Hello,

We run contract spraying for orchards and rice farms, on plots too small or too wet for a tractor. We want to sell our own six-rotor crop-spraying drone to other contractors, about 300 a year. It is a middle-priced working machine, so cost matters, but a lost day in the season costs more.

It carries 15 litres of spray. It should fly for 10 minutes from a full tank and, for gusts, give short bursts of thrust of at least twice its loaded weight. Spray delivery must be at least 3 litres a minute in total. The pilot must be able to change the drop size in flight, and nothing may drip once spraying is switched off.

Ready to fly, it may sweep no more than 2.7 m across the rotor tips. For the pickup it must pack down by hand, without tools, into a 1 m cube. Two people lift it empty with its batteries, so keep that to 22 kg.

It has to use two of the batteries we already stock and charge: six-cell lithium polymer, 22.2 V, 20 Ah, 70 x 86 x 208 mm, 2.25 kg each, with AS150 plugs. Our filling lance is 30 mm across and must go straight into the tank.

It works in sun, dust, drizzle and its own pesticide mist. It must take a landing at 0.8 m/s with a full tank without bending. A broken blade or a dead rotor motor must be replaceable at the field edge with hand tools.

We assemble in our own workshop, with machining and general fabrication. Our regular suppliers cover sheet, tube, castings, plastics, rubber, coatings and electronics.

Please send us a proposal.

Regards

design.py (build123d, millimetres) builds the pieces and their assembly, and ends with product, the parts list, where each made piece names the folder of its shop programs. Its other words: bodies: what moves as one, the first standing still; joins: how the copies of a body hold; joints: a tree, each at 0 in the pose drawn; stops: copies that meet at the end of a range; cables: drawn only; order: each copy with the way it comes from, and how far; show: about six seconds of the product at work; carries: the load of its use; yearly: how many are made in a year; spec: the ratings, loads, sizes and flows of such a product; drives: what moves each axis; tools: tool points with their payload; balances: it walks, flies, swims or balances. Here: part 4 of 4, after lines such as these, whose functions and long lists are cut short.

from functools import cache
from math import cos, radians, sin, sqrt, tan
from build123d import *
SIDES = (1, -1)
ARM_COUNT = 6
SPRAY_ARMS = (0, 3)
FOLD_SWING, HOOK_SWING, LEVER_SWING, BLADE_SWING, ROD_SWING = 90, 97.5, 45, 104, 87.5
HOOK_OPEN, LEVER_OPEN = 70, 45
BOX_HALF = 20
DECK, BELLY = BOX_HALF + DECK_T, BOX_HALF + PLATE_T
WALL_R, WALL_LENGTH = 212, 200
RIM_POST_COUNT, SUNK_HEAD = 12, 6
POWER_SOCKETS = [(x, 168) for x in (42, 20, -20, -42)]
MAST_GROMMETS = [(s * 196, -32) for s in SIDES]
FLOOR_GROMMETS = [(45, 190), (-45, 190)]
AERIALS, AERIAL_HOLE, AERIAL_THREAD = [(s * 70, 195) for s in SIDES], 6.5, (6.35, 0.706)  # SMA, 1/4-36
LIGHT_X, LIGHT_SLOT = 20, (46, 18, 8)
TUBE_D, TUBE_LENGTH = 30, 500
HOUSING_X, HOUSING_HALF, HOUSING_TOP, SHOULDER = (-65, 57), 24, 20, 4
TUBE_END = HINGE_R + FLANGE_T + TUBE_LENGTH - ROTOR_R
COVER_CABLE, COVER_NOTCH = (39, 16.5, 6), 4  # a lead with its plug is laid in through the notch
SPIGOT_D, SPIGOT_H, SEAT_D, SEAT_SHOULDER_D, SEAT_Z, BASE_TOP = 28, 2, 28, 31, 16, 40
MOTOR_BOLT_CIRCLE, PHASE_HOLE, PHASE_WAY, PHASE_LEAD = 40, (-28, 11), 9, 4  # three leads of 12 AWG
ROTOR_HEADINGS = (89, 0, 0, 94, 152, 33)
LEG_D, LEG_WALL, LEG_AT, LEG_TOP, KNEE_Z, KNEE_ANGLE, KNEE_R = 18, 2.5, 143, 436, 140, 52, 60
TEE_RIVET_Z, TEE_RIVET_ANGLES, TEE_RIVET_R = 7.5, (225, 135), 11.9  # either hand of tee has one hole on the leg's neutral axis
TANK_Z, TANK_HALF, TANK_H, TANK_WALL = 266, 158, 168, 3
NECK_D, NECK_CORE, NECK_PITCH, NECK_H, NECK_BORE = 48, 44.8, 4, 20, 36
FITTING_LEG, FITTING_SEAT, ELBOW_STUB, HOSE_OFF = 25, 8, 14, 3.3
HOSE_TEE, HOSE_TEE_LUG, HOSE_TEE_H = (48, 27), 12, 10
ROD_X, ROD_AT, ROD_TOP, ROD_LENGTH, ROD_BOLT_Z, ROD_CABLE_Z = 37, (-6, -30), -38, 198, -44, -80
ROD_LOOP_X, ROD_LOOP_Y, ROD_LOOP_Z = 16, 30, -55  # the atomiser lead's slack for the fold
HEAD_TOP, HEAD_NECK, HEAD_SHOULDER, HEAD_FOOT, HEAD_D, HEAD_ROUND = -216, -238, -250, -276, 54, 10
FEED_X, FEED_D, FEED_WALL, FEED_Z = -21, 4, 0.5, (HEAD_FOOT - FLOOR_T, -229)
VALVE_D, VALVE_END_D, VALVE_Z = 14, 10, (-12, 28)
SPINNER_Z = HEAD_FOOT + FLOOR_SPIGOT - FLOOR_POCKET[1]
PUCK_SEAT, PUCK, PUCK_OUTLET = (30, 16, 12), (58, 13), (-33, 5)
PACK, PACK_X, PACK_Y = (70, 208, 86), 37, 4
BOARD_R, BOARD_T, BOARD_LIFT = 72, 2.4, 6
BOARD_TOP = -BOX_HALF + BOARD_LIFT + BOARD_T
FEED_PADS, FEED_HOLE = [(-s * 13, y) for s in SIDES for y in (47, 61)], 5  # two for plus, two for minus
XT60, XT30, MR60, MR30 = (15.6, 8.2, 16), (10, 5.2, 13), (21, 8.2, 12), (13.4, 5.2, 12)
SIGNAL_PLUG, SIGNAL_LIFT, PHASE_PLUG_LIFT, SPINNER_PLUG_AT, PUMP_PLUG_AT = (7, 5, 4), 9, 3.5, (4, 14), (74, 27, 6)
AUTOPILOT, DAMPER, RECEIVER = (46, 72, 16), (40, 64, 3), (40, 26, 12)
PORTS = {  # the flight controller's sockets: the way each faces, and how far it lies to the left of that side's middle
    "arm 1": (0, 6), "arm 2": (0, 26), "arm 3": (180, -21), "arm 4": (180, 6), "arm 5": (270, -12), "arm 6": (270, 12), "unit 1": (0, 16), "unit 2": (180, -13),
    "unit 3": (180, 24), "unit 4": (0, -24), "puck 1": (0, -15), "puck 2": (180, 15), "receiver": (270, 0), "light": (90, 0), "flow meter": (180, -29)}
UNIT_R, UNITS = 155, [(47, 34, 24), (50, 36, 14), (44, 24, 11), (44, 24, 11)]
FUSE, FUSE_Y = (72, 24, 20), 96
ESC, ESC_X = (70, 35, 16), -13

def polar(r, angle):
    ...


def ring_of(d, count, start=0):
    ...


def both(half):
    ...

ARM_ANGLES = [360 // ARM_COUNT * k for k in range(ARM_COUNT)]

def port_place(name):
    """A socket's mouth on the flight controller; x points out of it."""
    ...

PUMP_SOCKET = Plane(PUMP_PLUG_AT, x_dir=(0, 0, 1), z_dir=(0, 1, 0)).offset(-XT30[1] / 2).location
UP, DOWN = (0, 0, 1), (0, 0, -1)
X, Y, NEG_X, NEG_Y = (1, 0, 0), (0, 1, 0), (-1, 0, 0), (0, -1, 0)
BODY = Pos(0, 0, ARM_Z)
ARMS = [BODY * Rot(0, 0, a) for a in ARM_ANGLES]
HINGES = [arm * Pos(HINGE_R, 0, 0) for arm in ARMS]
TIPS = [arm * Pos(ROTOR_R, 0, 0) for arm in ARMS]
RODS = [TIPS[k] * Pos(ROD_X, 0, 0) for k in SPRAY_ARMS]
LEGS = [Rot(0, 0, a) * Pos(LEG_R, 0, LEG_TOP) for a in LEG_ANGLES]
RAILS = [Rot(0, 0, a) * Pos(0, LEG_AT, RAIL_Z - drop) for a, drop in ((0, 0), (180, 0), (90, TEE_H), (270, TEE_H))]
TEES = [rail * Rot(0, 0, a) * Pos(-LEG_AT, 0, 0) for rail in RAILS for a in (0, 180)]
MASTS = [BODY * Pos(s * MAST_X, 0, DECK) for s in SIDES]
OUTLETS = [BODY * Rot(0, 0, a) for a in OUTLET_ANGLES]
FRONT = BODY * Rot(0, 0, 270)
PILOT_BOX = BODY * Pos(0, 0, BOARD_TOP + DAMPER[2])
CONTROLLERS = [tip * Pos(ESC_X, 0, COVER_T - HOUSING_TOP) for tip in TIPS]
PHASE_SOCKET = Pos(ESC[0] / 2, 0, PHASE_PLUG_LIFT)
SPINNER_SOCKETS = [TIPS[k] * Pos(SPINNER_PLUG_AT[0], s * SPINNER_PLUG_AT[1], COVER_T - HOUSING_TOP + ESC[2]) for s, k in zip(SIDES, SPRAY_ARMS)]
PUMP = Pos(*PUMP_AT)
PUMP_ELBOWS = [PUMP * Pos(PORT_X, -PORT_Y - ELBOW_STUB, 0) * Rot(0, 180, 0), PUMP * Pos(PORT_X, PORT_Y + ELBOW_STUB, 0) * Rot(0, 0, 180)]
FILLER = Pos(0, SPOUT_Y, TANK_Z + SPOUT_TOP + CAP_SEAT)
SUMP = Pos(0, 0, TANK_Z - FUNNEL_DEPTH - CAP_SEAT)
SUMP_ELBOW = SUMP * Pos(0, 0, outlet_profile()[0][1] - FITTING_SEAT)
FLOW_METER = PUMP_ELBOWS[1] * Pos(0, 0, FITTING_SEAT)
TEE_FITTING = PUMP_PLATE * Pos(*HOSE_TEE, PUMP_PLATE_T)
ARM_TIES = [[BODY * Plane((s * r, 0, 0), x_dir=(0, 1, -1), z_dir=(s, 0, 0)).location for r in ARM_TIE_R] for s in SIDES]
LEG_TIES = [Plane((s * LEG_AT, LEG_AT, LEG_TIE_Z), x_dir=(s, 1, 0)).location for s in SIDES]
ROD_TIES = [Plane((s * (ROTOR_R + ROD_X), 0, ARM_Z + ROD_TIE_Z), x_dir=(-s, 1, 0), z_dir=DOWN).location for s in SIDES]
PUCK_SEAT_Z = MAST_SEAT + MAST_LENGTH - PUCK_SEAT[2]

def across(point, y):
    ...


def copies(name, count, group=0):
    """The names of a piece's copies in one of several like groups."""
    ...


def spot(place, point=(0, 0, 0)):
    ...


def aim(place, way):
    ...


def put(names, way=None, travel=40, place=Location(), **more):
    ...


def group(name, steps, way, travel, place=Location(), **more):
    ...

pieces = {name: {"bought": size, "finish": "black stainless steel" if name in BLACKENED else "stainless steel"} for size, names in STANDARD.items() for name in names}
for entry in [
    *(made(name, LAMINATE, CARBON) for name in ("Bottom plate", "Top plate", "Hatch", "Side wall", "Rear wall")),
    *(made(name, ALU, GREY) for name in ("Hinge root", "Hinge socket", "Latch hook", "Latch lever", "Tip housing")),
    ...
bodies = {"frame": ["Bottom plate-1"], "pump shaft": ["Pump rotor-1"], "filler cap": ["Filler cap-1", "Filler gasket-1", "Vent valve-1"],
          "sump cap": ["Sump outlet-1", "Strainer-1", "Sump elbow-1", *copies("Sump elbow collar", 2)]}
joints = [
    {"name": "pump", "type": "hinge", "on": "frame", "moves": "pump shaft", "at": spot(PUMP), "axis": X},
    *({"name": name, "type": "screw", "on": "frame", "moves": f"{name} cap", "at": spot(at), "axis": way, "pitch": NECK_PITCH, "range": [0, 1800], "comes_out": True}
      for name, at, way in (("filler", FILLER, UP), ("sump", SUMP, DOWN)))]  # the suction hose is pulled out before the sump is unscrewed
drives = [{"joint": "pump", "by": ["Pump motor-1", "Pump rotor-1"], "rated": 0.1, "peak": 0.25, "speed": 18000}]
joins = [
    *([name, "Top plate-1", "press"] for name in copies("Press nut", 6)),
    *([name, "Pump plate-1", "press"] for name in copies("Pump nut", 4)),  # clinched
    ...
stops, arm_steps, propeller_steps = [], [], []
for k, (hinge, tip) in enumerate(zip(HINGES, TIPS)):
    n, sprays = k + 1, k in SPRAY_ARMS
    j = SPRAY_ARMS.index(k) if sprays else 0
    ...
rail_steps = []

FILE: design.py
for i in (2, 3, 0, 1):
    tees, ends = copies("Rail tee", 2, i), TEES[2 * i:2 * i + 2]
    cushions = [put(name, way, 60, RAILS[i]) for name, way in zip(copies("Tank cushion", 2, i), (X, NEG_X))] if i < 2 else []
    clamps = [put(name, way, 20, at) for kind, way in (("Tee screw", Y), ("Tee nut", NEG_Y)) for name, at in zip(copies(kind, 2, i), ends)]
    clamps += [put(name, (*polar(1, a), 0), 15, at) for name, at, a in zip(copies("Tee rivet", 2, i), ends, TEE_RIVET_ANGLES)]
    rail_steps += group(f"rail {i + 1}", [put(f"Rail-{i + 1}"), *cushions, *(put(name, NEG_X, 40, at) for name, at in zip(tees, ends)),
                                          put(copies("Rail bolt", 2, i), Y, 40, RAILS[i]), put(copies("Rail nut", 2, i), NEG_Y, 20, RAILS[i])], UP, 240) + clamps

# The legs stand in a fixture until the tees are riveted. The plugs really come with their leads: those in the box go in through the hatch,
# and those in a tip housing while its cover hangs 50 below it
order = [
    put(copies("Leg", 4)),
    *(put(name, across(polar(1, KNEE_ANGLE - 90), 0), 30, at) for name, at in zip(copies("Foot", 4), LEGS)),
    *rail_steps,
    put(copies("Pump saddle", 2), UP), *group("pump bracket", [put("Pump plate-1"), put(copies("Pump nut", 4), UP)], DOWN, 40), put(copies("Saddle screw", 4), DOWN),
    *group("pump", [put(["Pump motor-1", "Pump head-1", "Pump end cap-1", "Pump rotor-1"]), put(["Pump elbow-1", "Pump elbow collar-1"], NEG_Y),
                    put(["Pump elbow-2", "Pump elbow collar-2"], Y), put("Flow meter-1", UP), put("Pump plug-1", UP, 8)], DOWN, 70),
    put(copies("Pump screw", 4), DOWN), put("Hose tee-1", UP), put("Hose tee screw-1", UP), put("Hose tee nut-1", DOWN),
    *group("tank", [put("Tank-1"), *group("sump", [put("Sump outlet-1"), put("Strainer-1", UP)], DOWN, 24, lead=NECK_PITCH, at=spot(SUMP)),
                    put(["Sump elbow-1", *copies("Sump elbow collar", 2)], DOWN)], UP, 380),
    *group("centre box", [
        put("Bottom plate-1"), put(copies("Grommet", 2), UP), put(copies("Aerial", 2), DOWN), put(copies("Aerial nut", 2), UP),
        put(copies("Hinge root", 6) + copies("Post", 18), UP), put(copies("Floor screw", 54), DOWN),
        put(copies("Leg socket", 4), DOWN), put(copies("Leg socket screw", 12), UP, 60), put(copies("Tank pad", 4), DOWN),
        put(copies("Board screw", 6), DOWN), put(copies("Board spacer", 6), UP),
        *group("board", [put("Distribution board-1"), put(copies("Motor socket", 6) + copies("Outlet socket", 4), UP), put("Damping pad-1", UP), put("Flight controller-1", UP)], UP, 60),
        *(put(name, X, 9, port_place(port)) for name, port in zip(copies("Signal plug", len(PORTS)), PORTS)),
        put(copies("Shield post", 6), UP), put(["Pump regulator-1", "Power module-1", "Receiver-1", "Main fuse-1", *copies("Atomiser controller", 2)], UP, 60),
        *(put(name, X, 12, at) for name, at in zip(copies("Motor plug", 6) + copies("Outlet plug", 4), ARMS + OUTLETS)),
        put(copies("Side wall", 5) + ["Rear wall-1"], UP), put("Status light-1", Y),
        *group("deck", [put("Top plate-1"), put(copies("Press nut", 6), DOWN), put(copies("Deck grommet", 2) + copies("Red socket", 2) + copies("Black socket", 2), UP),
                        put(copies("Socket nut", 4), DOWN), put(copies("Mast foot", 2), UP), put(copies("Mast screw", 8), UP), put(copies("Mast nut", 8), DOWN)], UP, 50),
        put(copies("Deck screw", 42) + copies("Rim screw", RIM_POST_COUNT), UP)], UP, 60),
    *(put(name, way, 32, at) for kind, way in (("Leg bolt", Y), ("Leg nut", NEG_Y)) for name, at in zip(copies(kind, 4), LEGS)),
    put(copies("Tank strap", 2), in_place="threaded"),
    *arm_steps,
    put(copies("Arm tie", 6) + copies("Small tie", 4), in_place="tied"),
    *(put(copies(name, 2), UP) for name in ("Mast rod", "Puck seat", "Antenna puck")),
    *propeller_steps,
    *group("filler cap", [put("Filler cap-1"), put("Filler gasket-1", DOWN), put("Vent valve-1", UP)], UP, 20, lead=NECK_PITCH, at=spot(FILLER)),
    put("Drip shield-1", UP), put(copies("Shield screw", 6), UP), put("Hatch-1", UP), put(copies("Hatch screw", 6), UP),
    *(put([f"Battery-{n}", f"Battery wrap-{n}", f"Balance lead-{n}"], UP, 100) for n in (1, 2)),
    put(copies("Battery strap", 4), in_place="threaded"), put(copies("Black plug", 2), UP), put(copies("Red plug", 2), UP)]

# Supply rails
#   44.4 V   two 6S packs in series: AS150 plugs of opposite genders on 8 AWG, twin 8 AWG to each pole of the board, which is laid out for the peak.
#            Hover takes 100 A. Full thrust takes 372 A, but reaches the 5 m/s climb limit in under a second, and warms the packs' leads by 10 K a second.
#            The speed controllers report their currents; the flight controller allows the peak for 3 s, then holds the sum to the plugs' 150 A.
#            The 300 A fuse in the link between the packs opens on a short circuit only: it carries the peak for minutes.
#            The link joins the two outermost sockets, so that a pack plugged into any two neighbours is neither shorted nor reversed.
#   12 V     pump regulator, 6 A, from outlet 1 (fuse 5 A)
#   5 V      power module, 3 A, from outlet 2 (fuse 5 A): flight controller, receiver, pucks, status light, flow meter
# Loads and inputs
#   rotors 1 to 6     80 A controller in each tip housing: sleeved 12 AWG pair from its XT60 socket, signal lead, three 12 AWG phase leads in a loop to an MR60 plug
#   atomisers         10 A controllers on outlets 3 and 4 (fuses 5 A): three-core lead through hinge and tube to an MR30 plug, then through cover and rod
#   pump              pump regulator: two-core lead through the floor to a plug on the pump; its signal lead also reports an empty tank
#   pucks, receiver, flow meter, status light: one lead each, plugged into the flight controller; two coaxial leads from the receiver to the aerials under the floor
#   The packs have no cut-out of their own, which would drop the aircraft: the power module reads their voltage, and the flight controller lands at 42 V.
#   There are no brakes, encoders or stop button: the transmitter disarms the drives, they stop when their signal is lost, and the plugs isolate.
cables = []
HOSE, RED_LEAD, BLACK_LEAD = "clear", "#e0301e rubber", "black rubber"


def via(body, place, *points):
    """Cable points (x, y, z, direction) on one body, from a place."""
    return [[body, spot(place, p[:3]), aim(place, p[3])] for p in points]


def lay(d, finish, *runs):
    cables.append({"d": d, "finish": finish, "through": [point for run in runs for point in run]})


def slack(start, end, bow, y, z):
    """A bow inside the centre box, which the arm draws straight as it folds."""
    step, lean = (end - start) / 4, (1, 3 * bow / abs(bow), 0)
    return [(start + step, y + bow / 2, z, lean), (start + 2 * step, y + bow, z, X), (start + 3 * step, y + bow / 2, z, (1, -lean[1], 0)), (end, y, z, X)]


def port(name):
    """Where a lead leaves its plug in the flight controller."""
    return via("frame", PILOT_BOX * port_place(name), (SIGNAL_PLUG[2], 0, SIGNAL_PLUG[1] / 2, X))


SOCKET_LUG, ESC_END = DECK - 15, ESC_X - ESC[0] / 2
for (x, y), finish, lead_x in zip(POWER_SOCKETS, (RED_LEAD, BLACK_LEAD) * 2, [s * PACK_X + t * 12 for s in SIDES for t in SIDES]):
    lay(6.5, finish, via("frame", BODY, (lead_x, PACK_Y + PACK[1] / 2 - 1, 96, (0, 1, 0.8)), (lead_x, 135, 110, Y), (x, y, 76, DOWN), (x, y, DECK + 33.5, DOWN)))
for (x, y), s, pads, finish in zip(POWER_SOCKETS[1:3], SIDES, (FEED_PADS[2:], FEED_PADS[:2]), (BLACK_LEAD, RED_LEAD)):
    for pad, lane in zip(pads, both(3.5)):
        lay(6.5, finish, via("frame", BODY, (x + s * lane, y - 6, SOCKET_LUG, NEG_Y), (pad[0] + s * lane, 112, 8, NEG_Y), (pad[0] + s * lane, pad[1] + 20, 8, NEG_Y), (*pad, BOARD_TOP, DOWN)))
for x, y in POWER_SOCKETS[::3]:
    lay(8.5, BLACK_LEAD, via("frame", BODY, (x, y - 7, SOCKET_LUG, NEG_Y), (x, 125, 10, NEG_Y), (x * 0.75, FUSE_Y - 4, FUSE[2] - BOX_HALF, (-x / 100, -1, -0.8))))

for k, (arm, hinge, tip) in enumerate(zip(ARMS, HINGES, TIPS)):
    link, plug_end, plug_z = f"arm {k + 1}", BOARD_R + XT60[2], BOARD_TOP + XT60[1] / 2
    lay(7, BLACK_LEAD, via("frame", arm, (plug_end, 0, plug_z, X), *slack(plug_end + 12, 188, -39, 0, plug_z), (215, 0, -7, X)),
        via(link, hinge, (12, 0, -6, X)), via(link, tip, (TUBE_END - 10, 0, -6, X), (ESC_END, 0, -7, X)))
    lay(2.5, "white rubber", port(link), via("frame", arm, (62, -4 if k == 1 else 6, 2, X), (100, 6, 2, X), *slack(100, 184, 34, 6, 0), (215, 6, -2, X)),
        via(link, hinge, (12, 6, -2, X)), via(link, tip, (TUBE_END - 10, 6, -2, X), (ESC_END, 8, -5, X)))
    for (x, y), lane in zip(ring_of(PHASE_WAY - PHASE_LEAD - 0.3, 3, 60), (4.2, 0, -4.2)):
        lay(PHASE_LEAD, BLACK_LEAD, via(link, CONTROLLERS[k] * PHASE_SOCKET, (MR60[2], lane, MR60[1] / 2, X)),
            via(link, tip, (39, lane, -9, X), (51, lane, 3, UP), (39, lane, 14.7, NEG_X), (6, lane, 2.5, NEG_X), (-14, lane, 2.5, NEG_X),
                (PHASE_HOLE[0] + x, y, 16, UP), (PHASE_HOLE[0] + x, y, HOUSING_TOP + SEAT_Z - 3.5 * (x < 0), UP)))

for i, (at, (length, width, high)) in enumerate(zip(OUTLETS, UNITS)):
    lay(4, RED_LEAD, via("frame", at, (BOARD_R + XT30[2], 0, BOARD_TOP + XT30[1] / 2, X), (UNIT_R - length / 2, -4, -14, X)))
    lay(2.5, "white rubber", port(f"unit {i + 1}"), via("frame", at, (60, 0, 2, X), (90, 5, 2, X), (UNIT_R - length / 2, 5, -14, X)))
lay(3.5, "white rubber", port("receiver"), via("frame", FRONT, (90, 0, 2, X), (UNIT_R - RECEIVER[0] / 2, 0, -14, X)))
for s, (x, y) in zip(SIDES, AERIALS):
    lay(1.4, BLACK_LEAD, via("frame", BODY, (s * RECEIVER[1] / 2, -165, -14, (s, 0, 0)), *((s * u, v, 17, (-s * v, u, 0)) for u, v in (polar(168, a) for a in (-65, -30, 10, 50))),
                             (x - s * 5, y - 22, 14, Y), (x, y, 0, DOWN), (x, y, 7 - BELLY, DOWN)))
lay(2.5, BLACK_LEAD, port("light"), via("frame", BODY, (0, FUSE_Y - 15, 2, Y), (0, 160, 1, Y), (28, 182, 0, X), (LIGHT_SLOT[0] + 8, 198, 0, Y), (LIGHT_SLOT[0] + 4, WALL_R - 4, 0, (-1, 2, 0)), (LIGHT_X + 13, WALL_R + 5, 0, NEG_X)))
lay(4, BLACK_LEAD, via("frame", OUTLETS[0], (UNIT_R, UNITS[0][1] / 2, -2, Y)), via("frame", BODY, (78, 135, 9, (-1, 1, 0)), (FLOOR_GROMMETS[0][0] + 9, 170, -2, (-0.4, 1, -0.2)), (*FLOOR_GROMMETS[0], -BOX_HALF, DOWN), (*FLOOR_GROMMETS[0], -30, DOWN)),
    via("frame", PUMP, (50, 36, 130, DOWN), (76, 52, 60, DOWN)), via("frame", PUMP * PUMP_SOCKET, (XT30[2], 0, XT30[1] / 2, NEG_X)))
lay(3, BLACK_LEAD, port("flow meter"), via("frame", BODY, (-35, 40, 7, Y), (-24, FUSE_Y - 15, 2, Y), (-23, FUSE_Y + 20, 2, Y), (FLOOR_GROMMETS[1][0], 176, -5, Y), (*FLOOR_GROMMETS[1], -BOX_HALF + 1, DOWN), (*FLOOR_GROMMETS[1], -150, DOWN)),
    via("frame", FLOW_METER, (12, 0, 36, NEG_X)))

for j, (s, k) in enumerate(zip(SIDES, SPRAY_ARMS)):
    link, drop, (gx, gy) = f"arm {k + 1}", f"rod {k + 1}", MAST_GROMMETS[j]
    puck_z = PUCK_SEAT_Z + PUCK_SEAT[1] + PUCK_OUTLET[1]
    lay(3, BLACK_LEAD, port(f"puck {j + 1}"), via("frame", BODY, (s * 60, -15, 7, (s, 0, 0)), (s * 115, -20, 11, (s, 0, 0)), (s * 184, gy, 8, (s, 0, 0)), (gx, gy, BOX_HALF - 1, UP), (gx, gy, DECK + 10, UP)),
        via("frame", MASTS[j], (0, -5, 70, UP), (0, -5, 100, UP), (0, PUCK_OUTLET[0] - 10, puck_z - 10, UP), (0, PUCK_OUTLET[0], puck_z, Y)))
    lay(3.5, BLACK_LEAD, via("frame", OUTLETS[3 - j], (UNIT_R + 12, s * UNITS[2][1] / 2, -14, (0, s, 0))),
        via("frame", ARMS[k], (145, -s * 48, -16, (-1, s, 0)), (134, -s * 24, -16, (0, s, 0)), (155, -7, -16, X), (198, -7, -14, X), (228, -7, -3, X)),
        via(link, HINGES[k], (12, -6, -2, X)), via(link, TIPS[k], (TUBE_END - 30, -4, 3, X), (ESC_END - 10, s * 5, 4, (1, s * 0.25, 0))),
        via(link, SPINNER_SOCKETS[j], (-MR30[2], 0, MR30[1] / 2, X)))
    lay(3.5, BLACK_LEAD, via(link, SPINNER_SOCKETS[j], (MR30[2], 0, MR30[1] / 2, X)), via(link, TIPS[k], (COVER_CABLE[0], s * COVER_CABLE[1], -13, DOWN), (COVER_CABLE[0], s * COVER_CABLE[1], -21, DOWN)),
        via(drop, RODS[j], (ROD_LOOP_X, s * ROD_LOOP_Y, ROD_LOOP_Z, DOWN), (0, s * 8, ROD_CABLE_Z, (0, -s, -0.35)), (0, -s * 2, ROD_CABLE_Z - 14, DOWN), (0, 0, HEAD_NECK + 2, DOWN), (0, s * 10, -248, (0, s, -0.4)),
            (0, s * 21.5, -260, DOWN), (0, s * 19.5, SPINNER_Z + 4.5, (0, -s * 0.3, -1))))
    lay(6, HOSE, via("frame", TEE_FITTING, (s * 19, 0, HOSE_TEE_H, (s, 0, 0))), via("frame", RAILS[0], (s * 105, HOSE_TEE[1], 1, (s, 0, 0))),
        via("frame", LEG_TIES[j], (LEG_D / 2 + HOSE_OFF, 0, -25, UP), (LEG_D / 2 + HOSE_OFF, 0, 10, UP)), via("frame", BODY, (s * 180, 105, -42, (s * 0.5, -1, 0.2)), (s * 222, 42, -36, (s, -0.7, 0))),
        via(link, BODY, (s * 300, 26, -25, (s, 0, 0.15))),
        *(via(link, tie, (TUBE_D / 2 + HOSE_OFF, 0, -6, UP), (TUBE_D / 2 + HOSE_OFF, 0, 6, UP)) for tie in ARM_TIES[j]),
        via(link, TIPS[k], (-85, s * 27, -14, (1, s * 0.1, 0)), (-20, s * 30, -14, X)), via(drop, RODS[j], (-2, s * 28, -62, (0, -s * 0.2, -1))),
        via(drop, ROD_TIES[j], (LEG_D / 2 + HOSE_OFF, 0, -5, UP), (LEG_D / 2 + HOSE_OFF, 0, 5, UP)), via(drop, RODS[j], (-29, 0, -165, DOWN), (FEED_X, 0, FEED_Z[1] + VALVE_Z[1], DOWN)))

lay(12, HOSE, via("frame", SUMP_ELBOW, (0, FITTING_LEG + 4, 0, Y)), via("frame", PUMP_ELBOWS[0], (0, 0, FITTING_LEG + 4, DOWN)))
lay(8, HOSE, via("frame", FLOW_METER, (0, 0, 56, UP)), via("frame", TEE_FITTING, (-30, 10, 60, (3, -1, 0)), (0, 0, HOSE_TEE_H + 19, DOWN)))

RUNNING = {f"rotor {k + 1}": 1080 + (-1) ** k * (a + 90 - heading) % 360 for k, (a, heading) in enumerate(zip(ARM_ANGLES, ROTOR_HEADINGS))}
SPRAYING = ["pump", *(f"disc {k + 1}" for k in SPRAY_ARMS)]


def every(kind, value):
    return {f"{kind} {n}": value for n in range(1, ARM_COUNT + 1)}


def rods(value):
    return {f"rod {k + 1}": value for k in SPRAY_ARMS}


def blades_at(value):
    return {f"blade {n}{side}": s * value for n in range(1, ARM_COUNT + 1) for side, s in zip("ab", SIDES)}


show = [
    {"move": {**RUNNING, **dict.fromkeys(SPRAYING, 2880)}, "seconds": 3.5, "steady": True},
    {"move": {**every("lever", LEVER_OPEN), **rods(ROD_SWING - 2), **blades_at(90)}, "seconds": 0.7},
    {"move": every("hook", HOOK_OPEN), "seconds": 0.3},
    {"move": every("fold", FOLD_SWING), "seconds": 0.8},
    {"move": every("fold", 0), "seconds": 0.8},
    {"move": every("hook", 0), "seconds": 0.3},
    {"move": {**every("lever", 0), **rods(0), **blades_at(0)}, "seconds": 0.6}]

product = {
    "name": "Six-rotor crop-spraying drone, 15 litres",
    "yearly": 300,
    "pieces": pieces, "bodies": bodies, "joins": joins, "joints": joints, "stops": stops, "drives": drives, "order": order, "cables": cables,
    "balances": True,
    "tools": [{"on": "Tank-1", "at": [0, 0, TANK_Z + TANK_H / 2], "payload_kg": 15}],
    "carries": [{"on": ["Tank-1"], "newtons": 150}],
    "show": show,
    "spec": {
        "grams": 17000,  # empty, with packs; a design budget, not a weighed value
        "size": [None, None, 650], "volts": 44.4, "watts": 4500, "run_hours": 0.17,
        "loads": [{"on": "Propeller hub-1", "newtons": 140, "way": UP}],  # a rotor's peak thrust
        "flows": [{"of": "water", "bar": 0.05, "in": [0, 0, TANK_Z], "out": spot(SUMP_ELBOW, (0, FITTING_LEG, 0)), "bore": 8}]},
}
